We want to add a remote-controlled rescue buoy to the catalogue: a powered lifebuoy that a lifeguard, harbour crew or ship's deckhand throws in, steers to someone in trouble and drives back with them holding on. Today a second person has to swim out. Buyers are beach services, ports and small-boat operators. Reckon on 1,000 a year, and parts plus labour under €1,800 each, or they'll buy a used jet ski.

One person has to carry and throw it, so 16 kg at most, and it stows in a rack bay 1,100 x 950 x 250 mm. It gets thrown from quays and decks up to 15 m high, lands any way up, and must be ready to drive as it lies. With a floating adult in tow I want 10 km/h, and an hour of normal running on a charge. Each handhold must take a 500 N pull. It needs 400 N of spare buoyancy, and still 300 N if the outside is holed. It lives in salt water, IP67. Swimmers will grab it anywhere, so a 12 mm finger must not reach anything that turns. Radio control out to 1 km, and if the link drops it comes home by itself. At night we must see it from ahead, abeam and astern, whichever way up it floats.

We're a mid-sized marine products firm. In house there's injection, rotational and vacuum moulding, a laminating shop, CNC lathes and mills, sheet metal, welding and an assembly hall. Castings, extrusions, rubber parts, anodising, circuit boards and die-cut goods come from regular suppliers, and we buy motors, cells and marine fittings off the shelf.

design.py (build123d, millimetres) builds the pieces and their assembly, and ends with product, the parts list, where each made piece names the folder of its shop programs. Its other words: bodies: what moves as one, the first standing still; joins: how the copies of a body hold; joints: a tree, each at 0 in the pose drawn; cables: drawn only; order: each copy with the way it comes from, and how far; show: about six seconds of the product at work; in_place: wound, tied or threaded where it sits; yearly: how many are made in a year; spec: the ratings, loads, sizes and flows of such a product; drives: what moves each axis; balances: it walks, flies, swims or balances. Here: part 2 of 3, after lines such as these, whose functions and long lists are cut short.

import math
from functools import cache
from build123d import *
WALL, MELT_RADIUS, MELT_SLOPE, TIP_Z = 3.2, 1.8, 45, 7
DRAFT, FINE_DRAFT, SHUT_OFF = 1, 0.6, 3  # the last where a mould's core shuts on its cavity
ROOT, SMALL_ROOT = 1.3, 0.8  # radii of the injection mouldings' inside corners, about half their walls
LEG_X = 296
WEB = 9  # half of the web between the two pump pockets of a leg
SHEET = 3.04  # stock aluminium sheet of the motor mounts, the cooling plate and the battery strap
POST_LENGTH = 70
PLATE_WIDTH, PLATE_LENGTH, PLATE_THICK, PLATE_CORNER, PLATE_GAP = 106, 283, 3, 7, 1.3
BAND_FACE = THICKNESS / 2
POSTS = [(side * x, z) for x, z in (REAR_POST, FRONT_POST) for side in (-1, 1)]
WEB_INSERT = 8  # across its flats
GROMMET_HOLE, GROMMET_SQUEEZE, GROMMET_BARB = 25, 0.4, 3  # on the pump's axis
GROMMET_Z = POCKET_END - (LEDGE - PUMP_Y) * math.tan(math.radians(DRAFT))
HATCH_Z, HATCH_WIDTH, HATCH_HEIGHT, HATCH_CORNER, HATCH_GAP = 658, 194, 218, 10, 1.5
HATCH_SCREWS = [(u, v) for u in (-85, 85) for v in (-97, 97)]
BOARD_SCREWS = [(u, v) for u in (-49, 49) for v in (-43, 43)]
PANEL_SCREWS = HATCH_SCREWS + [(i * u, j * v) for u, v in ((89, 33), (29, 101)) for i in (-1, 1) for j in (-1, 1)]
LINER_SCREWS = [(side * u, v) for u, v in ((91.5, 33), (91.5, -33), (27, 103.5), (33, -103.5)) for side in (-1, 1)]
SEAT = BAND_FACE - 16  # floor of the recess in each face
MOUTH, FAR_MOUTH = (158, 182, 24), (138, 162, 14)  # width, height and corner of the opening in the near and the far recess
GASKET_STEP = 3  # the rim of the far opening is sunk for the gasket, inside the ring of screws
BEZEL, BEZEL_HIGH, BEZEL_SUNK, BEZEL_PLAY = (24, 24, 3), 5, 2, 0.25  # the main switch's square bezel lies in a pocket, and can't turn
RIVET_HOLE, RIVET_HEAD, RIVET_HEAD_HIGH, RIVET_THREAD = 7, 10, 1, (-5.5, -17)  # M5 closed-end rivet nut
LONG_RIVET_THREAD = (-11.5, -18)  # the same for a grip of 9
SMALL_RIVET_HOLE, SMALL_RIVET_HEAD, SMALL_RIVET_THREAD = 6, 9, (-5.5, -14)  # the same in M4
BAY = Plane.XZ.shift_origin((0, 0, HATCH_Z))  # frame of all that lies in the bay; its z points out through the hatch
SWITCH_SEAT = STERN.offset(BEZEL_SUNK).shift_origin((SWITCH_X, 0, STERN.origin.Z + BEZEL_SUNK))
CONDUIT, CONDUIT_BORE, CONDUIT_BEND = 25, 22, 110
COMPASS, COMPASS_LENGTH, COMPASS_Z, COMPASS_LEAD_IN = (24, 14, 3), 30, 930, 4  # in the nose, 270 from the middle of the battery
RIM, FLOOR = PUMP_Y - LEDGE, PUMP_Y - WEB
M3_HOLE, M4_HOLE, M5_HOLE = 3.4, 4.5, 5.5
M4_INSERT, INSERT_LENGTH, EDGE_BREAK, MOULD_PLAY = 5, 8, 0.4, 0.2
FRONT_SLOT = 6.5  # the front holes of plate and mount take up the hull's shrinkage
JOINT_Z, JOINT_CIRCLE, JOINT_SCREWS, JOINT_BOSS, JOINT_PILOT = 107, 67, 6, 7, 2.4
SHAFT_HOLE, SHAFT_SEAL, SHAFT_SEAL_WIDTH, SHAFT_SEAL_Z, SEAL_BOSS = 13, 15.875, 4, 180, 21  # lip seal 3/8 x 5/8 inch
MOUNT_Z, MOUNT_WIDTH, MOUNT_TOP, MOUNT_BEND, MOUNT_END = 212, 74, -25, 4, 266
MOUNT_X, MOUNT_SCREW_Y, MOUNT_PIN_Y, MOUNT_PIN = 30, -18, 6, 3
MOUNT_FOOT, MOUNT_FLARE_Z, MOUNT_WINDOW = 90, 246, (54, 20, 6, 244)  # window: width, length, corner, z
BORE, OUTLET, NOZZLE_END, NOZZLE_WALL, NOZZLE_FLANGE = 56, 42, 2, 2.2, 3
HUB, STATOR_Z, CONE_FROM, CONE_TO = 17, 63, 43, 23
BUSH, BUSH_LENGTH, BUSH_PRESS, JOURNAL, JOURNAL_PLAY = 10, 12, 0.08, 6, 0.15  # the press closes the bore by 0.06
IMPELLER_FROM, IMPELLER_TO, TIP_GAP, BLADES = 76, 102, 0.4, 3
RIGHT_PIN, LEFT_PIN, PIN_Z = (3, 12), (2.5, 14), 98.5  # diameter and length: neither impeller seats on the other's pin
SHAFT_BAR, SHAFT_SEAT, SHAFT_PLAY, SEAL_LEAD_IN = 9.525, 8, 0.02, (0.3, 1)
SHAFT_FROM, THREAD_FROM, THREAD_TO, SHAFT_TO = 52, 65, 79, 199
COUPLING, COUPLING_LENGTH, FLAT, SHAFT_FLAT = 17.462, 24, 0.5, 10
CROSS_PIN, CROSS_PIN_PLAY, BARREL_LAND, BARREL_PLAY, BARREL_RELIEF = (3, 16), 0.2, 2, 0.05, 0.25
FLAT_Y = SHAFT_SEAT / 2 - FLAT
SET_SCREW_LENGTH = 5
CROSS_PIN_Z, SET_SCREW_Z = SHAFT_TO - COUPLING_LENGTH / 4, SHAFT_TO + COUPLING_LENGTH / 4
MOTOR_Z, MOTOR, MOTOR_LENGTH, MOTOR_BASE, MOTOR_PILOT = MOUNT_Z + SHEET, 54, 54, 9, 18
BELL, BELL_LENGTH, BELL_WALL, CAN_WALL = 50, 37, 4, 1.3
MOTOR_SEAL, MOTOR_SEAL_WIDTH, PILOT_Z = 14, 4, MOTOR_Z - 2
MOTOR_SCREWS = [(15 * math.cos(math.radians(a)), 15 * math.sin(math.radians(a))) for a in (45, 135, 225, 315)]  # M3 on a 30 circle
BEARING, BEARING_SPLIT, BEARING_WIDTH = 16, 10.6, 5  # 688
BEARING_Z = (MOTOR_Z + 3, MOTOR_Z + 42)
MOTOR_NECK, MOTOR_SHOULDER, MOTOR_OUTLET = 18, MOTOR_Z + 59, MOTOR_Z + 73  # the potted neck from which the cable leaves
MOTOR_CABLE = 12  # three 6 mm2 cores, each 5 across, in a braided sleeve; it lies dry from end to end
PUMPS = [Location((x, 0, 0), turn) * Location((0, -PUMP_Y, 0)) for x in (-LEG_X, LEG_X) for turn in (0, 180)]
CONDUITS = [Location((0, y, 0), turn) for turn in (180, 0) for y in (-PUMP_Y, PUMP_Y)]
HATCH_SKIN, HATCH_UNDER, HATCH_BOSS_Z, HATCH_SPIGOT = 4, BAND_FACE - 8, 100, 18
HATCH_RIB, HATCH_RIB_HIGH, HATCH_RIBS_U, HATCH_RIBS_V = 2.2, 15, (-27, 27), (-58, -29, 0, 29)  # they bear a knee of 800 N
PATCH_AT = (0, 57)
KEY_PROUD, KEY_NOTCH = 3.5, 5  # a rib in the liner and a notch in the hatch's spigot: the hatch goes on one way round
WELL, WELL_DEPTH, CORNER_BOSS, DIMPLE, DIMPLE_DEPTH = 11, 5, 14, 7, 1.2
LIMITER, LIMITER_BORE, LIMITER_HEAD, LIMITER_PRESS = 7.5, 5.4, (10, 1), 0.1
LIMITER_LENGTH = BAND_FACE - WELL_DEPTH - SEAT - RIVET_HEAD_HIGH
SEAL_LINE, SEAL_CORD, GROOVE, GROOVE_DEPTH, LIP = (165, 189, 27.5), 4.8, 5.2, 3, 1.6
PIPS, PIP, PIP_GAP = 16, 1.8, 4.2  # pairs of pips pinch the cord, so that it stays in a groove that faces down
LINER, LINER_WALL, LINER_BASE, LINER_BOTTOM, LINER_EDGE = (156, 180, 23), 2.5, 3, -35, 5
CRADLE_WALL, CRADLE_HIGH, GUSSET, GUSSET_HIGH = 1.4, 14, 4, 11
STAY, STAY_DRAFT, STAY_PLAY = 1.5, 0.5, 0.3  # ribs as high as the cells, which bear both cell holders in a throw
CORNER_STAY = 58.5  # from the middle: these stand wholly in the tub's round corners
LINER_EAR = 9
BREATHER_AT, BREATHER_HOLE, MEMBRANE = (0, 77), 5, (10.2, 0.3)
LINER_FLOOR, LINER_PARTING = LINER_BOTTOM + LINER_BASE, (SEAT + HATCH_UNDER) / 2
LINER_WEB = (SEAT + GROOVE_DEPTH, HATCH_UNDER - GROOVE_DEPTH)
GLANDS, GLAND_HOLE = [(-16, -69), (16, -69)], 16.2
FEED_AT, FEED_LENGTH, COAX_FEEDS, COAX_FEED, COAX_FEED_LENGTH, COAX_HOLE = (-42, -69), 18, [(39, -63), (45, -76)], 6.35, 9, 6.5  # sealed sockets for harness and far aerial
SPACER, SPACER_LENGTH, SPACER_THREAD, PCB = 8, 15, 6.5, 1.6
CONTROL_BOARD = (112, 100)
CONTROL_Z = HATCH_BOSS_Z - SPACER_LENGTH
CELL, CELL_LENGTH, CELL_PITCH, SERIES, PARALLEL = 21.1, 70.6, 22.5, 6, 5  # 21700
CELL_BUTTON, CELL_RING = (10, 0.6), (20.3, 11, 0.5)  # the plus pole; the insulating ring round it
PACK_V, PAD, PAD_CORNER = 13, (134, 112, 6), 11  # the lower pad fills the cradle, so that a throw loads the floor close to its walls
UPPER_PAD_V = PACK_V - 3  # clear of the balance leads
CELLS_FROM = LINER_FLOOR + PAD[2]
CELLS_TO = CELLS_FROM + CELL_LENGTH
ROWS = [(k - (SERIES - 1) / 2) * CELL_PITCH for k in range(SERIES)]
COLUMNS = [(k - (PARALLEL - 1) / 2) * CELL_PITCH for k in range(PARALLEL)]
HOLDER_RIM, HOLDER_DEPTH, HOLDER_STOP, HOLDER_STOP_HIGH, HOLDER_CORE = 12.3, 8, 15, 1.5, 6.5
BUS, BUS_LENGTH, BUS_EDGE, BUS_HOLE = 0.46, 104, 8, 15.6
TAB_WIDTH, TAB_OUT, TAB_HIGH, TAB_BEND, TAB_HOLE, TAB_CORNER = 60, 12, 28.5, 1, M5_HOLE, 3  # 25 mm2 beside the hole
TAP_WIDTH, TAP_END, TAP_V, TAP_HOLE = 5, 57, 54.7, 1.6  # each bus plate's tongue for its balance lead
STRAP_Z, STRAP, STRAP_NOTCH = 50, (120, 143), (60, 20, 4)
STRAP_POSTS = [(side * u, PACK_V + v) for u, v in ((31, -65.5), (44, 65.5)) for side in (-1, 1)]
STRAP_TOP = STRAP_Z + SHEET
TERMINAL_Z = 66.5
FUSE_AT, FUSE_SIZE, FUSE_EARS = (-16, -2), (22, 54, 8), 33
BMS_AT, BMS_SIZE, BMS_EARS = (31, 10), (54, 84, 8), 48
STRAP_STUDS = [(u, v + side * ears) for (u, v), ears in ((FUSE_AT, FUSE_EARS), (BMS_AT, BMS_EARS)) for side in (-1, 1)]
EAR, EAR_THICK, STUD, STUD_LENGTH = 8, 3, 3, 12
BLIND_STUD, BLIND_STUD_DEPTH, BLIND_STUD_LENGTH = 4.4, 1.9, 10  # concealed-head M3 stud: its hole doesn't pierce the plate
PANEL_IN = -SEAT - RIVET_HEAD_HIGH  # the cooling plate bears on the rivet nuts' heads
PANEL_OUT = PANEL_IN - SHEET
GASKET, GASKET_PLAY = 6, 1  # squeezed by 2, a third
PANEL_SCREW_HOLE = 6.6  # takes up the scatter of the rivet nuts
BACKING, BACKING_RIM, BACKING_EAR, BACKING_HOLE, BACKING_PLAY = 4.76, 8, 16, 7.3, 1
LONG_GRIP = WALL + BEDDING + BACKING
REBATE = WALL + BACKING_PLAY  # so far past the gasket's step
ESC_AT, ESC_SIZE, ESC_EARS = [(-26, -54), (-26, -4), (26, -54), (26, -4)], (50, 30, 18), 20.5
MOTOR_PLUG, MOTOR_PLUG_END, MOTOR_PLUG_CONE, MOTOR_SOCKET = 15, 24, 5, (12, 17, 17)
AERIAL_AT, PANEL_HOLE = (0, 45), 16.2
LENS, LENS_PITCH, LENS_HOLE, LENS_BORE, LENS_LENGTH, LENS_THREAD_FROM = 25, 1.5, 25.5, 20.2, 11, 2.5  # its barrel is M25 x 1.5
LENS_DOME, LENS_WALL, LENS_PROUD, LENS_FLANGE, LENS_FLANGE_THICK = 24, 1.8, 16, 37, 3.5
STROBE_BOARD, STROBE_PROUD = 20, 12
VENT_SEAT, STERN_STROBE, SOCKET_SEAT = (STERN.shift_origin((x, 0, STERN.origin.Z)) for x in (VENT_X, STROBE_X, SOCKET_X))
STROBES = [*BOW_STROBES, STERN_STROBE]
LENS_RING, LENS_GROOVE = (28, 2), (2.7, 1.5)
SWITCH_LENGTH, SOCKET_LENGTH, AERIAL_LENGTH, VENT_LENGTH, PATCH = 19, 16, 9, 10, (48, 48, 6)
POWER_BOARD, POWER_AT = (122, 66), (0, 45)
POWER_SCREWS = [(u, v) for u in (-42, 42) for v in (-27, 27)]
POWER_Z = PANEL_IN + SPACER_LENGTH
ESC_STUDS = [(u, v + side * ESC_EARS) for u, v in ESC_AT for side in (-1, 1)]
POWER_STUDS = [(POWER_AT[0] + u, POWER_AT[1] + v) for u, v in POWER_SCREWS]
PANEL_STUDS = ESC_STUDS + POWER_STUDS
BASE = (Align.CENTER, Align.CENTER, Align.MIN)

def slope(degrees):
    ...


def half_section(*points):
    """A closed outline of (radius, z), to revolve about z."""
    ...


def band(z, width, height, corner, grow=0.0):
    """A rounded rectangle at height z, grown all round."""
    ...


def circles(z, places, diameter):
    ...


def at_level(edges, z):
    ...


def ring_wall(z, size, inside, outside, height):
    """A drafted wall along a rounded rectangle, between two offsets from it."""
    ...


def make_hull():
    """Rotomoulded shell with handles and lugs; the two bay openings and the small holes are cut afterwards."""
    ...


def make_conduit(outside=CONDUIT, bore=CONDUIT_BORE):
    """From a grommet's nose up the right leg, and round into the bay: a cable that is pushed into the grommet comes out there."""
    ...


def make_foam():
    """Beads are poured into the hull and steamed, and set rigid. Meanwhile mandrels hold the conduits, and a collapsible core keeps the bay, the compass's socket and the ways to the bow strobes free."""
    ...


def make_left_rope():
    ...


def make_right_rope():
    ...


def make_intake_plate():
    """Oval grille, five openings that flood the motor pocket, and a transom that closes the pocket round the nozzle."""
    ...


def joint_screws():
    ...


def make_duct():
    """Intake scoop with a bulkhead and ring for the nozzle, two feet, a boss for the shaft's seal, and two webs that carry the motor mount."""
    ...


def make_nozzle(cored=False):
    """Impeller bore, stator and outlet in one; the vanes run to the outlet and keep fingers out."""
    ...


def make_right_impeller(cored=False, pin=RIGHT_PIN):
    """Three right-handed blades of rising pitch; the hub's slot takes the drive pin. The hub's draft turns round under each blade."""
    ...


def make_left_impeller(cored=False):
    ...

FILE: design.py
def shaft_profile():
    """(radius, z) from the journal to the barrel. Journal, thread and seat pass clear of the seal's lip, and a cone on the shoulder leads it onto the bar."""
    journal, seat, end, bar = (JOURNAL - JOURNAL_PLAY) / 2, SHAFT_SEAT / 2, (SHAFT_SEAT - SHAFT_PLAY) / 2, SHAFT_BAR / 2
    neck, land, waist = SHAFT_TO - COUPLING_LENGTH / 2 - 0.5, (SHAFT_SEAT - BARREL_PLAY) / 2, SHAFT_SEAT / 2 - BARREL_RELIEF
    return [(journal - 0.5, SHAFT_FROM), (journal, SHAFT_FROM + 0.5), (journal, THREAD_FROM), (seat - 0.8, THREAD_FROM), (seat, THREAD_FROM + 0.8), (seat, THREAD_TO),
            (end, THREAD_TO + 0.5), (end, IMPELLER_TO), (bar - SEAL_LEAD_IN[0], IMPELLER_TO), (bar, IMPELLER_TO + SEAL_LEAD_IN[1]), (bar, neck - 2), (waist, neck),
            (land, CROSS_PIN_Z - BARREL_LAND / 2), (land, CROSS_PIN_Z + BARREL_LAND / 2), (waist, SHAFT_TO - 1), (waist - 1, SHAFT_TO)]


def make_shaft(pin=RIGHT_PIN):
    """Journal, M8 thread, impeller seat with the drive pin's hole, and a barrel with a loose hole for the coupling's pin. Its end bears on the motor's shaft."""
    with BuildPart() as shaft:
        revolve(half_section((0, SHAFT_FROM), *shaft_profile(), (0, SHAFT_TO)))
        for z, diameter in ((PIN_Z, pin[0]), (CROSS_PIN_Z, CROSS_PIN[0] + CROSS_PIN_PLAY)):
            with Locations(Plane.XZ.shift_origin((0, 0, z))):
                Hole(diameter / 2)
    return shaft.part


def make_left_shaft():
    return make_shaft(LEFT_PIN)


def make_coupling():
    """Fast on the motor's flat by a set screw; its cross pin drives the pump's shaft."""
    with BuildPart() as coupling:
        Cylinder(COUPLING / 2, COUPLING_LENGTH)
        Hole(SHAFT_SEAT / 2)
        chamfer(coupling.edges().filter_by(GeomType.CIRCLE), EDGE_BREAK)
        with BuildSketch(Plane.XZ):
            with Locations((0, SET_SCREW_Z - SHAFT_TO)):
                Circle(2)  # M4
        extrude(amount=-COUPLING / 2, mode=Mode.SUBTRACT)
        with Locations(Plane.XZ.shift_origin((0, 0, CROSS_PIN_Z - SHAFT_TO))):
            Hole(CROSS_PIN[0] / 2)
    return coupling.part


def make_bush():
    """Runs wet on the shaft's journal. Its outside is knurled, since the nylon round it swells in water."""
    with BuildPart() as bush:
        Cylinder((BUSH + BUSH_PRESS) / 2, BUSH_LENGTH, align=BASE)
        Hole(JOURNAL / 2)
        chamfer(bush.edges().filter_by(GeomType.CIRCLE), EDGE_BREAK)
    return bush.part


def make_motor_mount():
    """An angle: the motor's face on its upright, its foot under the two front posts."""
    heel, knee = FLOOR - SHEET - MOUNT_BEND, MOTOR_Z + MOUNT_BEND
    with BuildPart() as mount:
        extrude(mount_upright(), amount=SHEET)
        with BuildSketch(Plane.YZ):
            with Locations((heel, knee)):
                Circle(MOUNT_BEND + SHEET)
                Circle(MOUNT_BEND, mode=Mode.SUBTRACT)
                Rectangle(MOUNT_WIDTH, MOUNT_WIDTH, align=(Align.MIN, Align.MAX), mode=Mode.INTERSECT)
        extrude(amount=MOUNT_WIDTH / 2, both=True)
        extrude(Plane.XZ.offset(-FLOOR) * mount_foot(), amount=SHEET)
    return mount.part


def mount_upright():
    with BuildSketch(Plane.XY.offset(MOUNT_Z)) as upright:
        with Locations((0, MOUNT_TOP)):
            Rectangle(MOUNT_WIDTH, FLOOR - SHEET - MOUNT_BEND - MOUNT_TOP, align=(Align.CENTER, Align.MIN))
        fillet(upright.vertices().group_by(Axis.Y)[0], 6)
        Circle(MOTOR_PILOT / 2, mode=Mode.SUBTRACT)
        with Locations(*MOTOR_SCREWS):
            Circle(M3_HOLE / 2, mode=Mode.SUBTRACT)
        for y, diameter in ((MOUNT_SCREW_Y, M4_HOLE), (MOUNT_PIN_Y, MOUNT_PIN)):
            with Locations((-MOUNT_X, y), (MOUNT_X, y)):
                Circle(diameter / 2, mode=Mode.SUBTRACT)
    return upright.sketch


def mount_foot():
    """Seen from the face: x across the leg, y up the leg."""
    knee, narrow, wide = MOTOR_Z + MOUNT_BEND, MOUNT_WIDTH / 2, MOUNT_FOOT / 2
    edge = [(narrow, knee), (narrow, MOUNT_FLARE_Z - 6), (wide, MOUNT_FLARE_Z + 2), (wide, MOUNT_END)]
    with BuildSketch() as foot:
        Polygon(*edge, *[(-x, z) for x, z in edge[::-1]], align=None)
        fillet(foot.vertices().filter_by(lambda corner: corner.Y > knee + 1), 5)
        with Locations((0, MOUNT_WINDOW[3])):
            RectangleRounded(*MOUNT_WINDOW[:3], mode=Mode.SUBTRACT)
        with Locations(*POSTS[2:]):
            SlotOverall(FRONT_SLOT, M4_HOLE, rotation=90, mode=Mode.SUBTRACT)
    return foot.sketch


def make_motor_stator():
    """A sealed can, cooled by the water round it. Its front holds the lip seal and one bearing; its rear carries the winding, the other bearing and the cable's neck."""
    pilot, can, inside, wound, neck = MOTOR_PILOT / 2 - 0.02, MOTOR / 2, MOTOR / 2 - CAN_WALL, BELL / 2 - BELL_WALL - 0.5, MOTOR_NECK / 2
    front, rear, end, bore = MOTOR_Z + MOTOR_BASE, MOTOR_Z + MOTOR_BASE + BELL_LENGTH + 2, MOTOR_Z + MOTOR_LENGTH, MOTOR_SEAL / 2
    with BuildPart() as stator:
        revolve(half_section((bore, PILOT_Z), (pilot - EDGE_BREAK, PILOT_Z), (pilot, PILOT_Z + EDGE_BREAK), (pilot, MOTOR_Z), (can - 3, MOTOR_Z), (can, MOTOR_Z + 3), (can, end - 2), (can - 2, end),
                             (neck + 5, end), (neck + 5, MOTOR_SHOULDER), (neck, MOTOR_SHOULDER), (neck, MOTOR_OUTLET - 3), (neck - 1.5, MOTOR_OUTLET), (0, MOTOR_OUTLET), (0, rear + 1), (bore, rear + 1),
                             (bore, front + BELL_WALL + 3), (wound, front + BELL_WALL + 3), (wound, rear), (inside, rear), (inside, front), (bore, front)))
        for z in BEARING_Z:
            extrude(circles(z, [(0, 0)], BEARING), amount=BEARING_WIDTH, mode=Mode.SUBTRACT)
        extrude(circles(MOTOR_Z, MOTOR_SCREWS, 3), amount=7, mode=Mode.SUBTRACT)
    return stator.part


def make_motor_rotor():
    """Magnet bell, which spins in air, and 8 mm shaft with a flat."""
    shaft, stop, disc, end = SHAFT_SEAT / 2, BEARING_Z[0] + BEARING_WIDTH, MOTOR_Z + MOTOR_BASE + 1, BEARING_Z[1] + BEARING_WIDTH
    with BuildPart() as rotor:
        revolve(half_section((0, SHAFT_TO), (shaft - 0.5, SHAFT_TO), (shaft - 0.01, SHAFT_TO + 0.5), (shaft - 0.01, PILOT_Z - 1), (shaft, PILOT_Z - 1), (shaft, stop), (5, stop), (5, disc),
                             (BELL / 2 - 2, disc), (BELL / 2, disc + 2), (BELL / 2, disc + BELL_LENGTH), (BELL / 2 - BELL_WALL, disc + BELL_LENGTH), (BELL / 2 - BELL_WALL, disc + BELL_WALL),
                             (5, disc + BELL_WALL), (5, BEARING_Z[1]), (shaft, BEARING_Z[1]), (shaft, end), (0, end)))
        with Locations((0, FLAT_Y, SHAFT_TO)):
            Box(SHAFT_SEAT, 1, SHAFT_FLAT, align=(Align.CENTER, Align.MIN, Align.MIN), mode=Mode.SUBTRACT)
    return rotor.part


# ================================================================== bay
def make_hatch():
    """Flush lid with four screw wells. Inside: a tongue for the seal, a deep spigot with the key's notch, a grid of ribs and four bosses for the control board."""
    skin, size = BAND_FACE - HATCH_SKIN, (HATCH_WIDTH, HATCH_HEIGHT, HATCH_CORNER)
    tongue = ring_wall(skin, SEAL_LINE, -1.1, 1.1, HATCH_UNDER - skin)
    spigot = ring_wall(skin, LINER, -LINER_WALL - 2.3, -LINER_WALL - 0.5, -HATCH_SPIGOT)
    skirt = ring_wall(skin, size, -2, 0, HATCH_UNDER - skin)
    with BuildPart() as hatch:
        extrude(band(skin, *size), amount=HATCH_SKIN)
        fillet(hatch.faces().sort_by(Axis.Z)[-1].edges(), 1.5)
        add([tongue, spigot, skirt])
        extrude(circles(skin, HATCH_SCREWS, CORNER_BOSS), amount=HATCH_UNDER - skin, taper=FINE_DRAFT)
        with BuildSketch(Plane.XY.offset(LINER_WEB[1])):
            with Locations((0, LINER_WALL + 1.5 - LINER[1] / 2)):
                Rectangle(KEY_NOTCH, KEY_NOTCH)
        extrude(amount=-HATCH_SPIGOT, taper=-5, mode=Mode.SUBTRACT)
        for length, width, places in ((LINER[0] - 7, HATCH_RIB, [(0, v) for v in HATCH_RIBS_V]), (HATCH_RIB, LINER[1] - 7, [(u, 0) for u in HATCH_RIBS_U])):
            with BuildSketch(Plane.XY.offset(skin)):
                with Locations(*places):
                    Rectangle(length, width)
            extrude(amount=-HATCH_RIB_HIGH, taper=FINE_DRAFT)
        extrude(circles(skin, BOARD_SCREWS, SPACER + 1), amount=HATCH_BOSS_Z - skin, taper=FINE_DRAFT)
        extrude(circles(BAND_FACE, HATCH_SCREWS, WELL), amount=-WELL_DEPTH, taper=DRAFT, mode=Mode.SUBTRACT)
        extrude(circles(HATCH_UNDER, HATCH_SCREWS, LIMITER - LIMITER_PRESS), amount=WELL_DEPTH, mode=Mode.SUBTRACT)
        extrude(circles(BAND_FACE, BOARD_SCREWS, DIMPLE), amount=-DIMPLE_DEPTH, mode=Mode.SUBTRACT)
        extrude(circles(HATCH_BOSS_Z, BOARD_SCREWS, M3_HOLE), amount=BAND_FACE - HATCH_BOSS_Z, mode=Mode.SUBTRACT)
        extrude(circles(HATCH_BOSS_Z, BOARD_SCREWS, 6.8), amount=1.15, mode=Mode.SUBTRACT)  # for an O-ring 3 x 1.5
    return hatch.part


def tub(wall):
    top = LINER_WEB[1]
    with BuildPart() as body:
        extrude(band(top, *LINER, -wall), amount=LINER_BOTTOM + LINER_BASE * wall / LINER_WALL - top, taper=DRAFT)
        fillet(body.faces().sort_by(Axis.Z)[0].edges(), LINER_EDGE - wall)
    return body.part


def stays():
    """Ribs from the tub's walls to the battery: one for each cell in front and at the sides, a wall across the tub behind it with a rib near each end; and the hatch's key."""
    within, gap, far = tub(LINER_WALL / 2), STAY_PLAY + (CELLS_TO - LINER_FLOOR) * slope(STAY_DRAFT), LINER[1] / 2
    side, end = ROWS[-1] + HOLDER_RIM + gap, COLUMNS[-1] + HOLDER_RIM + gap
    with BuildPart() as ribs:
        with BuildSketch(Plane.XY.offset(CELLS_TO)) as tops:
            with Locations(*[(u, PACK_V + end) for u in (*ROWS[SERIES // 2:-1], CORNER_STAY)]):
                Rectangle(STAY, far, align=(Align.CENTER, Align.MIN))
            with Locations(*[(side, PACK_V + v) for v in COLUMNS]):
                Rectangle(far, STAY, align=(Align.MIN, Align.CENTER))
            with Locations((CORNER_STAY - STAY / 2, PACK_V - end)):
                Rectangle(STAY, far, align=(Align.MIN, Align.MAX))
            with Locations((0, PACK_V - end)):
                Rectangle(far, STAY, align=(Align.MIN, Align.MAX))
            fillet(tops.vertices().sort_by_distance((CORNER_STAY, PACK_V - end - STAY))[:2], ROOT + gap)
        extrude(amount=LINER_FLOOR - CELLS_TO, taper=-STAY_DRAFT)
        mirror(about=Plane.YZ)
        with BuildSketch(Plane.XY.offset(LINER_PARTING)):
            with Locations((0, LINER_WALL - far)):
                Rectangle(STAY, 2 * KEY_PROUD)
        extrude(amount=LINER_FLOOR - LINER_PARTING, taper=-STAY_DRAFT)
        add(within, mode=Mode.INTERSECT)
    return ribs.part


def cradle():
    """A low wall round the battery, the bosses of the strap's posts and the gussets that tie the aft pair to the cross wall, each rounded into a patch that lies within the tub's floor."""
    holder, foot, boss = (2 * (ROWS[-1] + HOLDER_RIM), 2 * (COLUMNS[-1] + HOLDER_RIM), HOLDER_RIM), LINER_FLOOR - 0.05, STRAP_Z - POST_LENGTH
    wall, features = Pos(0, PACK_V) * ring_wall(foot, holder, MOULD_PLAY, MOULD_PLAY + CRADLE_WALL, CRADLE_HIGH), []
    with BuildPart() as gussets:
        with BuildSketch(Plane.XY.offset(foot)):
            with Locations(*STRAP_POSTS[:2]):
                Rectangle(GUSSET, PACK_V - holder[1] / 2 - CRADLE_WALL - MOULD_PLAY - STRAP_POSTS[0][1], align=(Align.CENTER, Align.MIN))
        extrude(amount=GUSSET_HIGH, taper=FINE_DRAFT)
    with BuildPart() as bosses:
        extrude(circles(boss, STRAP_POSTS, 8.6), amount=foot - boss, taper=-FINE_DRAFT)
    for feature in (wall, gussets.part, bosses.part):
        with BuildPart() as rounded:
            extrude(band(foot, *LINER, -2 * LINER_WALL), amount=-LINER_WALL / 2)
            add(feature)
            fillet(at_level(rounded.edges(Select.LAST), foot), SMALL_ROOT)
        features.append(rounded.part)
    return features


def pips():
    """On both walls of a seal groove, at even steps along it."""
    line = band(0, *SEAL_LINE).wire()
    return [line @ t + (line % t).cross(Vector(0, 0, side)) * (PIP_GAP + PIP) / 2 for t in [(k + 0.5) / PIPS for k in range(PIPS)] for side in (-1, 1)]


def make_liner():
    """Watertight tub for the battery, with a seal groove on each side of its flange, ears for its own screws and the hatch's, and a cradle and stays round the battery."""
    outside, inside, ribs, edge = tub(0), tub(LINER_WALL), stays(), GROOVE / 2 + LIP
    corner = Vector(SEAL_LINE[0] / 2 - SEAL_LINE[2], SEAL_LINE[1] / 2 - SEAL_LINE[2])
    seat, boss = cradle(), STRAP_Z - POST_LENGTH
    with BuildPart() as liner:
        extrude(band(LINER_PARTING, *SEAL_LINE, edge), amount=HATCH_UNDER - LINER_PARTING, both=True, taper=FINE_DRAFT)
        with BuildSketch(Plane.XY.offset(LINER_PARTING)):
            for u, v in LINER_SCREWS + HATCH_SCREWS:
                inward = (Vector(max(-corner.X, min(u, corner.X)), max(-corner.Y, min(v, corner.Y))) - Vector(u, v)).normalized()
                SlotCenterPoint(Vector(u, v) + inward * LINER_EAR / 2, (u, v), LINER_EAR)
        extrude(amount=SEAT + RIVET_HEAD_HIGH - LINER_PARTING)
        extrude(band(LINER_WEB[1], *SEAL_LINE, -edge), amount=GROOVE_DEPTH, mode=Mode.SUBTRACT)
        for level, way in zip(LINER_WEB, (-1, 1)):
            extrude(band(level, *SEAL_LINE, GROOVE / 2) - band(level, *SEAL_LINE, -GROOVE / 2), amount=way * GROOVE_DEPTH, mode=Mode.SUBTRACT)
            fillet(at_level(liner.edges(), level), SMALL_ROOT)
            extrude(circles(level, pips(), PIP), amount=way * (GROOVE_DEPTH - EDGE_BREAK))
        for end in (SEAT + RIVET_HEAD_HIGH, HATCH_UNDER):
            extrude(circles(LINER_PARTING, HATCH_SCREWS, CORNER_BOSS + 0.6), amount=end - LINER_PARTING, taper=FINE_DRAFT)
        add(outside)
        fillet(liner.edges(Select.NEW).group_by(Axis.Z)[0], SMALL_ROOT)
        add(inside, mode=Mode.SUBTRACT)
        add(ribs)
        fillet(liner.edges(Select.NEW).filter_by_position(Axis.Z, 0, STRAP_Z), ROOT)
        for feature in seat:
            add(feature)
        extrude(circles(boss, STRAP_POSTS, M4_INSERT), amount=-INSERT_LENGTH, mode=Mode.SUBTRACT)
        extrude(circles(boss, STRAP_POSTS, M4_INSERT - 0.2), amount=LINER_FLOOR - boss, taper=FINE_DRAFT, mode=Mode.SUBTRACT)
        extrude(circles(SEAT, HATCH_SCREWS, LIMITER + 1), amount=HATCH_UNDER - SEAT, mode=Mode.SUBTRACT)
        extrude(circles(SEAT, LINER_SCREWS, M4_HOLE), amount=HATCH_UNDER - SEAT, mode=Mode.SUBTRACT)
        for places, diameter in (([*GLANDS, FEED_AT], GLAND_HOLE), (COAX_FEEDS, COAX_HOLE), ([BREATHER_AT], BREATHER_HOLE)):
            extrude(circles(LINER_BOTTOM, places, diameter), amount=LINER_BASE, mode=Mode.SUBTRACT)
    return liner.part


def make_bay_seal():
    with BuildPart() as seal:
        with BuildSketch(Plane.XZ):
            with Locations((SEAL_LINE[0] / 2, 0)):
                Circle(SEAL_CORD / 2)
        sweep(path=band(0, *SEAL_LINE).wire())
    return seal.part


def panel_outline():
    with BuildSketch() as outline:
        RectangleRounded(HATCH_WIDTH, HATCH_HEIGHT, HATCH_CORNER)
        for places, diameter in ((PANEL_SCREWS, PANEL_SCREW_HOLE), ([AERIAL_AT], PANEL_HOLE)):
            with Locations(*places):
                Circle(diameter / 2, mode=Mode.SUBTRACT)
    return outline.sketch


def make_cooling_plate():
    """Closes the far face, and gives the speed controllers' heat to the water, or to air and spray when it lies up."""
    with BuildPart() as plate:
        extrude(panel_outline(), amount=SHEET)
        extrude(circles(SHEET, PANEL_STUDS, BLIND_STUD), amount=-BLIND_STUD_DEPTH, mode=Mode.SUBTRACT)
    return plate.part


def make_gasket():
    """A plain ring in the hull's step: no screw pierces it, and none lies inside it."""
    with BuildPart() as gasket:
        extrude(band(0, *MOUTH, -GASKET_PLAY) - band(0, *FAR_MOUTH), amount=GASKET)
    return gasket.part


def backing_outline():
    """Half of a ring round the far opening, with an ear for each rivet nut."""
    corner, nuts = Vector(MOUTH[0] / 2 - MOUTH[2], MOUTH[1] / 2 - MOUTH[2]), [Vector(place) for place in PANEL_SCREWS]
    with BuildSketch() as outline:
        RectangleRounded(MOUTH[0] + 2 * BACKING_RIM, MOUTH[1] + 2 * BACKING_RIM, MOUTH[2] + BACKING_RIM)
        for nut in nuts:
            inward = (Vector(max(-corner.X, min(nut.X, corner.X)), max(-corner.Y, min(nut.Y, corner.Y))) - nut).normalized()
            SlotCenterPoint(nut + inward * BACKING_EAR / 2, nut, BACKING_EAR)
        RectangleRounded(*FAR_MOUTH, mode=Mode.SUBTRACT)
        with Locations(*nuts):
            Circle(BACKING_HOLE / 2, mode=Mode.SUBTRACT)
        split(bisect_by=Plane.YZ.offset(BACKING_PLAY / 2))
    return outline.sketch


def make_backing_frame():
    """One of two like halves, which pass the near opening. Rim and ears are bedded on the hull's wall, and the rebate behind the gasket's seat."""
    with BuildPart() as frame:
        extrude(backing_outline(), amount=BACKING)
        extrude(band(BACKING, *MOUTH, REBATE), amount=-GASKET_STEP, mode=Mode.SUBTRACT)
    return frame.part


def make_lens(stock=0.0):
    """Its flange and O-ring lie on z = 0, outside the wall, and the dome points to -z. The board is bedded on the step inside; stock is left on the barrel for its thread."""
    dome, flange, bore, step, groove = LENS_DOME / 2, LENS_FLANGE / 2, LENS_BORE / 2, STROBE_BOARD / 2 - 0.8, LENS_RING[0] / 2
    ceiling, lean, (wide, deep) = LENS_WALL - LENS_PROUD, slope(FINE_DRAFT), LENS_GROOVE
    with BuildPart() as lens:
        revolve(half_section((0, -LENS_PROUD), (dome, -LENS_PROUD), (dome + (LENS_PROUD - LENS_FLANGE_THICK) * lean, -LENS_FLANGE_THICK), (flange - LENS_FLANGE_THICK * lean, -LENS_FLANGE_THICK),
                             (flange, 0), (LENS / 2 + stock, 0), (LENS / 2 + stock / 2, LENS_LENGTH - 1), (LENS / 2 + stock / 2 - 1, LENS_LENGTH),
                             (bore + (LENS_LENGTH + STROBE_PROUD) * lean, LENS_LENGTH), (bore, -STROBE_PROUD), (step, -STROBE_PROUD), (step - 0.3, ceiling), (0, ceiling)))
        fillet(lens.faces().sort_by(Axis.Z)[0].edges(), 2.5)
        fillet([at_level(lens.edges(), z).sort_by(SortBy.LENGTH)[0] for z in (ceiling, -LENS_FLANGE_THICK)], ROOT)
        revolve(half_section((groove, 0), (groove + wide, 0), (groove + wide, -deep), (groove, -deep)), mode=Mode.SUBTRACT)
        fillet(at_level(lens.edges(), -deep), EDGE_BREAK)
    return lens.part


def make_strobe_board():
    with BuildPart() as board:
        Cylinder(STROBE_BOARD / 2, PCB, align=BASE)
    return board.part


def bare_board(size, screws):
    with BuildPart() as board:
        extrude(band(0, *size, 3), amount=PCB)
        extrude(circles(0, screws, 3.2), amount=PCB, mode=Mode.SUBTRACT)
    return board.part


def make_control_board():
    return bare_board(CONTROL_BOARD, BOARD_SCREWS)


def make_power_board():
    return bare_board(POWER_BOARD, POWER_SCREWS)


# ================================================================== battery
def between(values):
    return [(a + b) / 2 for a, b in zip(values, values[1:])]


def make_cell_holder():
    """Thirty sockets below z = 0; the cells' ends lie at z = 0, against round stops between which the bus plates run."""
    cells, stops = [(u, v) for u in ROWS for v in COLUMNS], [(u, v) for u in between(ROWS) for v in between(COLUMNS)]
    with BuildPart() as holder:
        with Locations(*[(u, v, -HOLDER_DEPTH) for u, v in cells]):
            Cone(HOLDER_RIM - HOLDER_DEPTH * slope(FINE_DRAFT), HOLDER_RIM, HOLDER_DEPTH, align=BASE)
        with Locations((0, 0, -HOLDER_DEPTH)):
            Box(2 * ROWS[-1], 2 * COLUMNS[-1], HOLDER_DEPTH, align=BASE)
        with Locations(*[(u, v, -HOLDER_DEPTH) for u, v in cells]):
            Cone((CELL + MOULD_PLAY) / 2 + HOLDER_DEPTH * slope(FINE_DRAFT), (CELL + MOULD_PLAY) / 2, HOLDER_DEPTH, align=BASE, mode=Mode.SUBTRACT)
        extrude(circles(0, stops, HOLDER_STOP), amount=HOLDER_STOP_HIGH)
        with Locations(*[(u, v, -HOLDER_DEPTH) for u, v in stops]):
            Cone(HOLDER_CORE / 2 + HOLDER_DEPTH * slope(DRAFT), HOLDER_CORE / 2, HOLDER_DEPTH, align=BASE, mode=Mode.SUBTRACT)
    return holder.part


def bus_outline():
    with BuildSketch() as outline:
        RectangleRounded(CELL_PITCH + 2 * BUS_EDGE, BUS_LENGTH, 3)
        Rectangle(TAP_WIDTH, TAP_END, align=(Align.CENTER, Align.MIN))
        with Locations((0, TAP_V)):
            Circle(TAP_HOLE / 2, mode=Mode.SUBTRACT)
        with Locations(*[(u, v) for u in (-CELL_PITCH, 0, CELL_PITCH) for v in between(COLUMNS)]):
            Circle(BUS_HOLE / 2, mode=Mode.SUBTRACT)
    return outline.sketch


def make_bus_plate():
    """Joins two rows of five cells; a balance lead is soldered into its tongue, which lies between two lobes of the holder."""
    with BuildPart() as plate:
        extrude(bus_outline(), amount=BUS)
    return plate.part


def end_plate_outline():
    with BuildSketch() as outline:
        RectangleRounded(2 * BUS_EDGE, BUS_LENGTH, 3)
        Rectangle(TAB_OUT - TAB_BEND, TAB_WIDTH, align=(Align.MIN, Align.CENTER))
        with Locations(*[(-CELL_PITCH / 2, v) for v in between(COLUMNS)]):
            Circle(BUS_HOLE / 2, mode=Mode.SUBTRACT)
    return outline.sketch

def make_end_plate():
    """Collects an end row; the lug of a looped lead is bolted to its upright tab."""
    knee = BUS + TAB_BEND
    with BuildPart() as plate:
        extrude(end_plate_outline(), amount=BUS)
        with BuildSketch(Plane.XZ):
            with Locations((TAB_OUT - TAB_BEND, knee)):
                Circle(knee)
                Circle(TAB_BEND, mode=Mode.SUBTRACT)
                Rectangle(knee, knee, align=(Align.MIN, Align.MAX), mode=Mode.INTERSECT)
        extrude(amount=TAB_WIDTH / 2, both=True)
        with BuildSketch(Plane.YZ.offset(TAB_OUT)) as tab:
            with Locations((0, knee)):
                Rectangle(TAB_WIDTH, TAB_HIGH - knee, align=(Align.CENTER, Align.MIN))
            fillet(tab.vertices().group_by(Axis.Y)[-1], TAB_CORNER)
            with Locations((0, TERMINAL_Z - CELLS_TO)):
                Circle(TAB_HOLE / 2, mode=Mode.SUBTRACT)
        extrude(amount=BUS)
    return plate.part


def make_battery_pad():
    with BuildPart() as pad:
        extrude(band(0, *PAD[:2], PAD_CORNER), amount=PAD[2])
    return pad.part


def strap_outline():
    with BuildSketch() as outline:
        with Locations((0, PACK_V)):
            RectangleRounded(*STRAP, 18)
            with Locations((0, STRAP[1] / 2)):  # the balance leads come up here
                RectangleRounded(STRAP_NOTCH[0], 2 * STRAP_NOTCH[1], STRAP_NOTCH[2], mode=Mode.SUBTRACT)
        for places, diameter in ((STRAP_POSTS, M4_HOLE), (STRAP_STUDS, STUD)):
            with Locations(*places):
                Circle(diameter / 2, mode=Mode.SUBTRACT)
    return outline.sketch


def make_battery_strap():
    """Presses the battery into its cradle, and carries the fuse and the management unit."""
    with BuildPart() as strap:
        extrude(strap_outline(), amount=SHEET)
    return strap.part


# ================================================================== bought parts
def turned(*points):
    with BuildPart() as part:
        revolve(half_section(*points))
    return part.part


def make_sleeve(outside, bore, start, end):
    return turned((bore / 2, start), (outside / 2, start), (outside / 2, end), (bore / 2, end))


def make_screw(d, length, head, high, key, domed=False):
    """Socket screw: cap (ISO 4762) or button head (ISO 7380)."""
    with BuildPart() as screw:
        with BuildSketch(Plane.XZ):
            with BuildLine():
                edge, crown = (head / 2, 0.15 * high if domed else 0.9 * high), (0.65 * key if domed else head / 2 - 0.1 * high, high)
                Polyline(crown, (0, high), (0, -length), (0.38 * d, -length), (d / 2, 0.12 * d - length), (d / 2, 0), (head / 2, 0), edge)
                RadiusArc(edge, crown, -0.6 * head) if domed else Line(edge, crown)
            make_face()
        revolve()
        with BuildSketch(Plane.XY.offset(high)):
            RegularPolygon(key / 2, 6, major_radius=False)
        extrude(amount=-0.55 * high, mode=Mode.SUBTRACT)
    return screw.part


def make_set_screw():
    with BuildPart() as screw:
        revolve(half_section((0, -SET_SCREW_LENGTH), (1.5, -SET_SCREW_LENGTH), (2, 0.5 - SET_SCREW_LENGTH), (2, 0), (0, 0)))
        with BuildSketch():
            RegularPolygon(1, 6, major_radius=False)
        extrude(amount=-1.5, mode=Mode.SUBTRACT)
    return screw.part


def make_tapping_screw():
    with BuildPart() as screw:
        revolve(half_section((0, -13), (0.3, -13), (1.45, -10.7), (1.45, 0), (2.75, 0), (2.75, 1.4), (1.8, 2.4), (0, 2.4)))
        with BuildSketch(Plane.XY.offset(2.4)):
            Rectangle(3, 0.7)
            Rectangle(0.7, 3)
        extrude(amount=-1.3, mode=Mode.SUBTRACT)
    return screw.part


def make_nut(d, flats, high):
    with BuildPart() as nut:
        with BuildSketch():
            RegularPolygon(flats / 2, 6, major_radius=False)
            Circle(d / 2, mode=Mode.SUBTRACT)
        extrude(amount=high)
    return nut.part


def make_lock_nut(d, flats, body, high):
    """ISO 10511."""
    hexagon, collar = make_nut(d, flats, body), 0.47 * flats
    with BuildPart() as nut:
        add(hexagon)
        revolve(half_section((d / 2, body), (collar, body), (collar, (body + 2 * high) / 3), (0.85 * collar, high), (d / 2, high)))
    return nut.part


def make_blind_spacer():
    """Solid between its two threads, so that no water creeps along them."""
    with BuildPart() as spacer:
        Cylinder(SPACER / 2, SPACER_LENGTH, align=BASE)
        for z, way in ((0, 1), (SPACER_LENGTH, -1)):
            extrude(circles(z, [(0, 0)], 3), amount=way * SPACER_THREAD, mode=Mode.SUBTRACT)
    return spacer.part


def make_post():
    """Hexagon spacer: M4 stud below z = 0, M4 thread in its top."""
    with BuildPart() as post:
        with BuildSketch():
            RegularPolygon(3.5, 6, major_radius=False, rotation=30)
        extrude(amount=POST_LENGTH)
        revolve(half_section((0, 0), (2, 0), (2, -9.5), (1.5, -10), (0, -10)))
        with Locations((0, 0, POST_LENGTH)):
            Hole(2, 12)
    return post.part


def make_rivet_nut(d, hole, head, floor, grip=WALL):
    """As set: the splines have swelled into the hull's wall, and the bulb has spread behind what it grips."""
    shank, bulb = hole / 2 + 0.04, hole / 2 + 1.3
    return turned((d / 2, RIVET_HEAD_HIGH), (head / 2, RIVET_HEAD_HIGH), (head / 2, 0), (shank, 0), (shank, -grip), (bulb, -grip), (bulb, -grip - 1.4), (shank, -grip - 2),
                  (shank, floor - 2), (0, floor - 2), (0, floor), (d / 2, floor))


def make_limiter():
    """Its head lies on z = 0, and its knurled barrel points to -z."""
    bore, barrel, head = LIMITER_BORE / 2, LIMITER / 2, LIMITER_HEAD[0] / 2
    return turned((bore, -LIMITER_LENGTH), (barrel - 0.2, -LIMITER_LENGTH), (barrel, EDGE_BREAK - LIMITER_LENGTH), (barrel, 0), (head, 0), (head, LIMITER_HEAD[1]), (bore, LIMITER_HEAD[1]))


def make_web_insert():
    """A hexagon in the web's hexagonal hole can't turn; the feet of the two pumps shut it in."""
    hexagon, flat = make_nut(4, WEB_INSERT, 2 * WEB), WEB_INSERT / 2
    with BuildPart() as insert:
        add(Location((0, 0, -WEB), 30) * hexagon)
        revolve(half_section((0, -WEB), (flat - EDGE_BREAK, -WEB), (flat + 1, 1 + EDGE_BREAK - WEB), (flat + 1, WEB - 1 - EDGE_BREAK), (flat - EDGE_BREAK, WEB), (0, WEB)), mode=Mode.INTERSECT)
    return insert.part


def make_pin(d, length):
    return turned((0, 0), (d / 2 - 0.3, 0), (d / 2, 0.3), (d / 2, length - 0.3), (d / 2 - 0.3, length), (0, length))


def make_grommet():
    """The motor's neck squeezes it against the hull's hole, and the motor's shoulder keeps it in; its nose plugs into the conduit."""
    bore, seat, nose = MOTOR_NECK / 2 - GROMMET_SQUEEZE, GROMMET_HOLE / 2, CONDUIT_BORE / 2 + 0.1
    return turned((bore, -2), (bore + 1.5, -4), (seat + 1.5, -4), (seat + 3, -1.5), (seat + 3, 0.1), (seat + GROMMET_SQUEEZE, 0.1), (seat + GROMMET_SQUEEZE, WALL - 0.1), (seat + 1, WALL - 0.1),
                  (nose, WALL + GROMMET_BARB), (nose, WALL + 8), (nose - 1, WALL + 10), (bore, WALL + 10))


def make_gland():
    with BuildPart() as gland:
        revolve(half_section((0, -8), (8, -8), (8, 0), (7.6, 0), (7.6, 5.5), (10.6, 5.5), (10.6, 19), (7.6, 25), (0, 25)))
        with BuildSketch():
            RegularPolygon(9.5, 6, major_radius=False)
        extrude(amount=3.5)
        Hole(4.5)
    return gland.part


def make_o_ring(bore, cord):
    with BuildPart() as ring:
        Torus((bore + cord) / 2, cord / 2)
    return ring.part


def make_cell():
    """The plus pole is at the top."""
    button, shoulder = CELL_BUTTON[0] / 2, CELL_LENGTH - CELL_BUTTON[1]
    return turned((0, 0), (CELL / 2 - 0.4, 0), (CELL / 2, 0.4), (CELL / 2, shoulder - 0.4), (CELL / 2 - 0.4, shoulder), (button, shoulder), (button, CELL_LENGTH), (0, CELL_LENGTH))


def make_potted_unit(size, ears, terminals=()):
    """A case with two ears for M3 studs, and terminal blocks on its top."""
    with BuildPart() as unit:
        extrude(band(0, *size[:2], 3), amount=size[2])
        with BuildSketch():
            SlotCenterToCenter(2 * ears, EAR, rotation=90)
            with Locations((0, -ears), (0, ears)):
                Circle(M3_HOLE / 2, mode=Mode.SUBTRACT)
        extrude(amount=EAR_THICK)
        for place in terminals:
            extrude(circles(size[2], [place], 12), amount=9)
    return unit.part


FUSE_IN, FUSE_OUT, BMS_IN, BMS_OUT = [(u, v) for u, _ in GLANDS for v in (PACK_V, -17)]


def make_fuse():
    return make_potted_unit(FUSE_SIZE, FUSE_EARS, [Vector(place) - Vector(FUSE_AT) for place in (FUSE_IN, FUSE_OUT)])


def make_bms():
    return make_potted_unit(BMS_SIZE, BMS_EARS, [Vector(place) - Vector(BMS_AT) for place in (BMS_IN, BMS_OUT)])


def make_controller():
    """With the motor's round, keyed three-pole plug in its socket; the cable leaves toward +x."""
    case, radius = make_potted_unit(ESC_SIZE, ESC_EARS), MOTOR_PLUG / 2
    plug = turned((0, 0), (radius, 0), (radius, MOTOR_PLUG_END - MOTOR_PLUG_CONE), (MOTOR_CABLE / 2, MOTOR_PLUG_END), (0, MOTOR_PLUG_END))
    with BuildPart() as controller:
        add(case)
        with Locations((-MOTOR_PLUG_END, 0, ESC_SIZE[2])):
            Box(*MOTOR_SOCKET, align=(Align.MIN, Align.CENTER, Align.MIN))
        chamfer(controller.edges().filter_by(Axis.X).group_by(Axis.Z)[-1], MOTOR_SOCKET[1] / 4)
        add(Plane.YZ.location * Pos(0, ESC_SIZE[2] + MOTOR_SOCKET[2] / 2, -MOTOR_PLUG_END) * plug)
    return controller.part


def make_coax_feed():
    """SMA bulkhead coupler: its sealed head lies below z = 0."""
    barrel = COAX_FEED / 2
    return turned((0, -COAX_FEED_LENGTH), (barrel, -COAX_FEED_LENGTH), (barrel, -3), (5, -3), (5, 0), (barrel, 0), (barrel, COAX_FEED_LENGTH), (0, COAX_FEED_LENGTH))


def make_compass():
    with BuildPart() as compass:
        extrude(band(0, *COMPASS), amount=COMPASS_LENGTH)
        chamfer(compass.faces().sort_by(Axis.Z)[-1].edges(), 1)
    return compass.part


def make_main_switch():
    """Its knob turns, so that no blow or wave can work it. Its square bezel takes the knob's torque, 2 N m at 6 MPa on the pocket's sides; the nut only holds it on its seal."""
    with BuildPart() as switch:
        extrude(band(0, *BEZEL), amount=-BEZEL_HIGH)
        chamfer(switch.edges().group_by(Axis.Z)[0], 0.6)
        Cylinder(8, SWITCH_LENGTH, align=BASE)  # M16 x 1
        extrude(band(-BEZEL_HIGH, 18, 5, 2), amount=-9, taper=3)
    return switch.part


def make_panel_part(head, high, length, bore=0.0):
    """A sealed head below z = 0 on an M16 barrel; with bore, the barrel is hollow."""
    with BuildPart() as part:
        revolve(half_section((0, -high), (head / 2 - 0.4 * high, -high), (head / 2, -0.5 * high), (head / 2, 0), (8, 0), (8, length), (0, length)))
        if bore:
            with Locations((0, 0, length)):
                Hole(bore / 2, length)
    return part.part


def make_patch_aerial():
    with BuildPart() as aerial:
        extrude(band(0, *PATCH[:2], 5), amount=-PATCH[2])
    return aerial.part


if __name__ == "__main__":
    duct, nozzle, bush, shaft, coupling, mount = make_duct(), make_nozzle(), make_bush(), make_shaft(), make_coupling(), make_motor_mount()
    left_impeller, right_impeller, intake_plate = make_left_impeller(), make_right_impeller(), make_intake_plate()
    stator, rotor = make_motor_stator(), make_motor_rotor()
    outer_ring, inner_ring = make_sleeve(BEARING, BEARING_SPLIT + 0.2, 0, BEARING_WIDTH), make_sleeve(BEARING_SPLIT, SHAFT_SEAT, 0, BEARING_WIDTH)
    left_shaft, right_pin, left_pin, cross_pin = make_left_shaft(), make_pin(*RIGHT_PIN), make_pin(*LEFT_PIN), make_pin(*CROSS_PIN)
    shaft_seal, motor_seal = make_sleeve(SHAFT_SEAL + 0.3, SHAFT_BAR - 0.6, 0, SHAFT_SEAL_WIDTH), make_sleeve(MOTOR_SEAL + 0.3, SHAFT_SEAT - 0.6, 0, MOTOR_SEAL_WIDTH)
    stud = turned((0, 0), (STUD / 2, 0), (STUD / 2, STUD_LENGTH - 0.4), (1.15, STUD_LENGTH), (0, STUD_LENGTH))
    blind_stud = turned((0, 0.1 - BLIND_STUD_DEPTH), (BLIND_STUD / 2, 0.1 - BLIND_STUD_DEPTH), (BLIND_STUD / 2, 0), (STUD / 2, 0), (STUD / 2, BLIND_STUD_LENGTH - 0.4),
                        (1.15, BLIND_STUD_LENGTH), (0, BLIND_STUD_LENGTH))
    cap_m3x8, cap_m4x10 = make_screw(3, 8, 5.5, 3, 2.5), make_screw(4, 10, 7, 4, 3)
    button_m3x6, button_m3x14 = make_screw(3, 6, 5.7, 1.65, 2, True), make_screw(3, 14, 5.7, 1.65, 2, True)
    button_m4x10, button_m4x16 = make_screw(4, 10, 7.6, 2.2, 2.5, True), make_screw(4, 16, 7.6, 2.2, 2.5, True)
    button_m5x20, button_m5x25 = make_screw(5, 20, 9.5, 2.75, 3, True), make_screw(5, 25, 9.5, 2.75, 3, True)
    set_screw, tapping_screw, post = make_set_screw(), make_tapping_screw(), make_post()
    rivet_nut, small_rivet_nut = make_rivet_nut(5, RIVET_HOLE, RIVET_HEAD, RIVET_THREAD[1]), make_rivet_nut(4, SMALL_RIVET_HOLE, SMALL_RIVET_HEAD, SMALL_RIVET_THREAD[1])
    long_rivet_nut, backing, limiter = make_rivet_nut(5, RIVET_HOLE, RIVET_HEAD, LONG_RIVET_THREAD[1], LONG_GRIP), make_backing_frame(), make_limiter()
    nut_m3, nut_m8, gland_nut, panel_nut = make_lock_nut(3, 5.5, 2.4, 4), make_lock_nut(8, 13, 6.8, 9.2), make_nut(16, 22, 5), make_nut(16, 19, 3)
    insert, web_insert, spacer = make_sleeve(M4_INSERT, 4, -INSERT_LENGTH, 0), make_web_insert(), make_sleeve(SPACER, 3, 0, SPACER_LENGTH)
    conduit, grommet, gland, bay_seal, screw_seal = make_conduit(), make_grommet(), make_gland(), make_bay_seal(), make_o_ring(3, 1.5)
    cell, holder, bus_plate, end_plate, pad = make_cell(), make_cell_holder(), make_bus_plate(), make_end_plate(), make_battery_pad()
    controller, blind_spacer, coax_feed, coax_nut = make_controller(), make_blind_spacer(), make_coax_feed(), make_nut(COAX_FEED, 8, 2)
    lens, lens_seal, lens_nut, strobe_board = make_lens(), make_o_ring(*LENS_RING), make_nut(LENS, 32, 6), make_strobe_board()
    cell_ring = make_sleeve(*CELL_RING[:2], 0, CELL_RING[2])

    bay, over, outward, floorward = BAY.location, Rot(0, 180, 0), Rot(90, 0, 0), Rot(-90, 0, 0)
    strobes = [seat.location for seat in STROBES]
    cell_places = [Pos(u, PACK_V + v, CELLS_TO) * over if row % 2 else Pos(u, PACK_V + v, CELLS_FROM) for row, u in enumerate(ROWS) for v in COLUMNS]
    bus_places = [Pos(u, PACK_V, CELLS_TO if k % 2 else CELLS_FROM - BUS) for k, u in enumerate(between(ROWS))]

    assembly = Compound(children=[
        Location() * make_hull(),  # Hull-1
        Location() * make_foam(),  # Foam core-1
        *[place * conduit for place in CONDUITS],  # Conduit
        Pos(0, 0, COMPASS_Z) * make_compass(),  # Compass-1
        Location() * make_left_rope(),  # Left rope-1
        Location() * make_right_rope(),  # Right rope-1
        *[bay * Pos(u, v, SEAT) * rivet_nut for u, v in HATCH_SCREWS],  # Rivet nut
        *[bay * Pos(u, v, -SEAT) * over * long_rivet_nut for u, v in PANEL_SCREWS],  # Long rivet nut
        *[bay * Location((0, 0, LONG_GRIP - SEAT), turn) * over * backing for turn in (0, 180)],  # Backing frame
        *[bay * Pos(u, v, SEAT) * small_rivet_nut for u, v in LINER_SCREWS],  # Liner rivet nut
        *[Pos(leg + x, 0, z) * outward * web_insert for leg in (-LEG_X, LEG_X) for x, z in POSTS],  # Web insert
        *[pump * Pos(0, 0, GROMMET_Z) * grommet for pump in PUMPS],  # Grommet

        *[pump * duct for pump in PUMPS],  # Duct
        *[pump * Pos(0, 0, SHAFT_SEAL_Z) * shaft_seal for pump in PUMPS],  # Shaft seal
        *[pump * Pos(side * MOUNT_X, MOUNT_SCREW_Y, MOUNT_Z) * insert for pump in PUMPS for side in (-1, 1)],  # Insert
        *[pump * mount for pump in PUMPS],  # Motor mount
        *[pump * Pos(side * MOUNT_X, MOUNT_SCREW_Y, MOTOR_Z) * cap_m4x10 for pump in PUMPS for side in (-1, 1)],  # Mount screw
        *[pump * stator for pump in PUMPS],  # Motor stator
        *[pump * rotor for pump in PUMPS],  # Motor rotor
        *[pump * Pos(0, 0, PILOT_Z) * motor_seal for pump in PUMPS],  # Motor seal
        *[pump * Pos(0, 0, z) * outer_ring for pump in PUMPS for z in BEARING_Z],  # Motor bearing outer ring
        *[pump * Pos(0, 0, z) * inner_ring for pump in PUMPS for z in BEARING_Z],  # Motor bearing inner ring
        *[pump * Pos(x, y, MOUNT_Z) * over * cap_m3x8 for pump in PUMPS for x, y in MOTOR_SCREWS],  # Motor screw
        *[pump * Pos(0, 0, SHAFT_TO) * coupling for pump in PUMPS],  # Coupling
        *[pump * Pos(0, FLAT_Y + SET_SCREW_LENGTH, SET_SCREW_Z) * floorward * set_screw for pump in PUMPS],  # Set screw
        *[pump * Pos(0, CROSS_PIN[1] / 2, CROSS_PIN_Z) * outward * cross_pin for pump in PUMPS],  # Coupling pin
        *[pump * left_shaft for pump in PUMPS[:2]],  # Left shaft
        *[pump * shaft for pump in PUMPS[2:]],  # Shaft
        *[pump * Pos(0, LEFT_PIN[1] / 2, PIN_Z) * outward * left_pin for pump in PUMPS[:2]],  # Left drive pin
        *[pump * Pos(0, RIGHT_PIN[1] / 2, PIN_Z) * outward * right_pin for pump in PUMPS[2:]],  # Drive pin
        *[pump * left_impeller for pump in PUMPS[:2]],  # Left impeller
        *[pump * right_impeller for pump in PUMPS[2:]],  # Right impeller
        *[pump * Pos(0, 0, IMPELLER_FROM) * over * nut_m8 for pump in PUMPS],  # Impeller nut
        *[pump * nozzle for pump in PUMPS],  # Nozzle
        *[pump * Pos(0, 0, STATOR_Z - BUSH_LENGTH) * bush for pump in PUMPS],  # Bush
        *[pump * Pos(at.X, at.Y, JOINT_Z - NOZZLE_FLANGE) * over * tapping_screw for pump in PUMPS for at in joint_screws()],  # Nozzle screw
        *[pump * Pos(x, FLOOR - SHEET, z) * outward * post for pump in PUMPS for x, z in POSTS],  # Post
        *[pump * intake_plate for pump in PUMPS],  # Intake plate
        *[pump * Pos(x, RIM - PLATE_THICK, z) * outward * button_m4x10 for pump in PUMPS for x, z in POSTS],  # Plate screw

        bay * Pos(0, 0, PANEL_OUT) * make_cooling_plate(),  # Cooling plate-1
        bay * Pos(0, 0, (PANEL_IN - SEAT + GASKET_STEP - GASKET) / 2) * make_gasket(),  # Gasket-1
        *[bay * Pos(u, v, PANEL_OUT) * over * button_m5x20 for u, v in PANEL_SCREWS],  # Cooling plate screw
        *[bay * Pos(u, v, PANEL_IN) * blind_stud for u, v in PANEL_STUDS],  # Blind stud
        *[bay * Location((u, v, PANEL_IN), 180 * (u < 0)) * controller for u, v in ESC_AT],  # Speed controller
        *[bay * Pos(u, v, PANEL_IN + EAR_THICK) * nut_m3 for u, v in ESC_STUDS],  # Nut
        bay * Pos(*AERIAL_AT, PANEL_OUT) * make_panel_part(46, 11, AERIAL_LENGTH, 6),  # Far aerial-1
        bay * Pos(*AERIAL_AT, PANEL_IN) * panel_nut,  # Panel nut-1
        *[bay * Pos(u, v, PANEL_IN) * spacer for u, v in POWER_STUDS],  # Spacer
        bay * Pos(*POWER_AT, POWER_Z) * make_power_board(),  # Power board-1
        *[bay * Pos(u, v, POWER_Z + PCB) * button_m3x6 for u, v in POWER_STUDS],  # Board screw

        *[place * lens for place in strobes],  # Strobe lens
        *[place * Pos(0, 0, -0.75) * lens_seal for place in strobes],  # Lens seal
        *[place * Pos(0, 0, PCB - STROBE_PROUD) * over * strobe_board for place in strobes],  # Strobe board
        *[place * Pos(0, 0, WALL) * lens_nut for place in strobes],  # Lens nut
        SWITCH_SEAT.location * make_main_switch(),  # Main switch-1
        SOCKET_SEAT.location * make_panel_part(22, 10, SOCKET_LENGTH),  # Charging socket-1
        *[seat.offset(WALL).location * panel_nut for seat in (SWITCH_SEAT, SOCKET_SEAT)],  # Panel nut
        VENT_SEAT.location * make_panel_part(20, 7, VENT_LENGTH),  # Hull vent-1
        VENT_SEAT.offset(WALL).location * gland_nut,  # Gland nut-1

        bay * make_liner(),  # Bay liner-1
        *[bay * Pos(u, v, LINER_PARTING) * button_m4x16 for u, v in LINER_SCREWS],  # Liner screw
        *[bay * Pos(0, 0, z) * bay_seal for z in (SEAT + GROOVE_DEPTH / 2, HATCH_UNDER - GROOVE_DEPTH / 2)],  # Bay seal
        *[bay * Pos(u, v, LINER_FLOOR) * gland for u, v in GLANDS],  # Gland
        *[bay * Pos(u, v, LINER_BOTTOM) * over * gland_nut for u, v in GLANDS],  # Gland nut
        bay * Pos(*FEED_AT, LINER_FLOOR) * over * make_panel_part(20, 8, FEED_LENGTH),  # Harness socket-1
        bay * Pos(*FEED_AT, LINER_BOTTOM) * over * panel_nut,  # Panel nut-4
        *[bay * Pos(u, v, LINER_FLOOR) * over * coax_feed for u, v in COAX_FEEDS],  # Aerial socket
        *[bay * Pos(u, v, LINER_BOTTOM) * over * coax_nut for u, v in COAX_FEEDS],  # Aerial socket nut
        bay * Pos(*BREATHER_AT, LINER_BOTTOM) * over * Cylinder(MEMBRANE[0] / 2, MEMBRANE[1], align=BASE),  # Liner vent-1
        *[bay * Pos(u, v, STRAP_Z - POST_LENGTH) * insert for u, v in STRAP_POSTS],  # Insert
        *[bay * Pos(u, v, STRAP_Z - POST_LENGTH) * post for u, v in STRAP_POSTS],  # Strap post
        *[bay * Pos(0, v, z) * pad for v, z in ((PACK_V, LINER_FLOOR), (UPPER_PAD_V, STRAP_Z - PAD[2]))],  # Battery pad
        *[bay * place * cell for place in cell_places],  # Cell
        *[bay * place * Pos(0, 0, CELL_LENGTH - CELL_BUTTON[1]) * cell_ring for place in cell_places],  # Cell ring
        bay * Pos(0, PACK_V, CELLS_FROM) * over * holder,  # Cell holder-1
        bay * Pos(0, PACK_V, CELLS_TO) * holder,  # Cell holder-2
        *[bay * place * bus_plate for place in bus_places],  # Bus plate
        *[bay * Location((u, PACK_V, CELLS_TO), turn) * end_plate for u, turn in ((ROWS[0], 180), (ROWS[-1], 0))],  # End plate
        bay * Pos(0, 0, STRAP_Z) * make_battery_strap(),  # Battery strap-1
        *[bay * Pos(u, v, STRAP_TOP) * button_m4x10 for u, v in STRAP_POSTS],  # Strap screw
        *[bay * Pos(u, v, STRAP_Z) * stud for u, v in STRAP_STUDS],  # Stud
        bay * Pos(*FUSE_AT, STRAP_TOP) * make_fuse(),  # Fuse-1
        bay * Pos(*BMS_AT, STRAP_TOP) * make_bms(),  # Battery management unit-1
        *[bay * Pos(u, v, STRAP_TOP + EAR_THICK) * nut_m3 for u, v in STRAP_STUDS],  # Nut

        bay * make_hatch(),  # Hatch-1
        *[bay * Pos(u, v, BAND_FACE - WELL_DEPTH) * limiter for u, v in HATCH_SCREWS],  # Hatch sleeve
        *[bay * Pos(u, v, BAND_FACE - WELL_DEPTH + LIMITER_HEAD[1]) * button_m5x25 for u, v in HATCH_SCREWS],  # Hatch screw
        bay * Pos(*PATCH_AT, BAND_FACE - HATCH_SKIN) * make_patch_aerial(),  # Near aerial-1
        *[bay * Pos(u, v, BAND_FACE - DIMPLE_DEPTH) * button_m3x14 for u, v in BOARD_SCREWS],  # Spacer screw
        *[bay * Pos(u, v, HATCH_BOSS_Z + 0.58) * screw_seal for u, v in BOARD_SCREWS],  # Screw seal
        *[bay * Pos(u, v, CONTROL_Z) * blind_spacer for u, v in BOARD_SCREWS],  # Blind spacer
        bay * Pos(0, 0, CONTROL_Z) * over * make_control_board(),  # Control board-1
        *[bay * Pos(u, v, CONTROL_Z - PCB) * over * button_m3x6 for u, v in BOARD_SCREWS],  # Board screw
    ])

# ================================================================== product
ORANGE, RED, ROPE_RED, BLACK, STEEL = "#d2432a plastic", "#b02a2c plastic", "#a82a28 plastic", "black plastic", "stainless steel"
UP, DOWN, NEAR, FAR = [0, 0, 1], [0, 0, -1], [0, -1, 0], [0, 1, 0]
OUTRUNNER = ("sealed brushless outrunner motor 5454 for sea water, hard-anodised can, 316 shaft, IP68, 500 kV, 24 V 1000 W, 60 A peak, "
             "with double lip seal, two greased 688 bearings and a round 15 mm plug")


def copies(name, first, count=1):
    return [f"{name}-{first + k}" for k in range(count)]
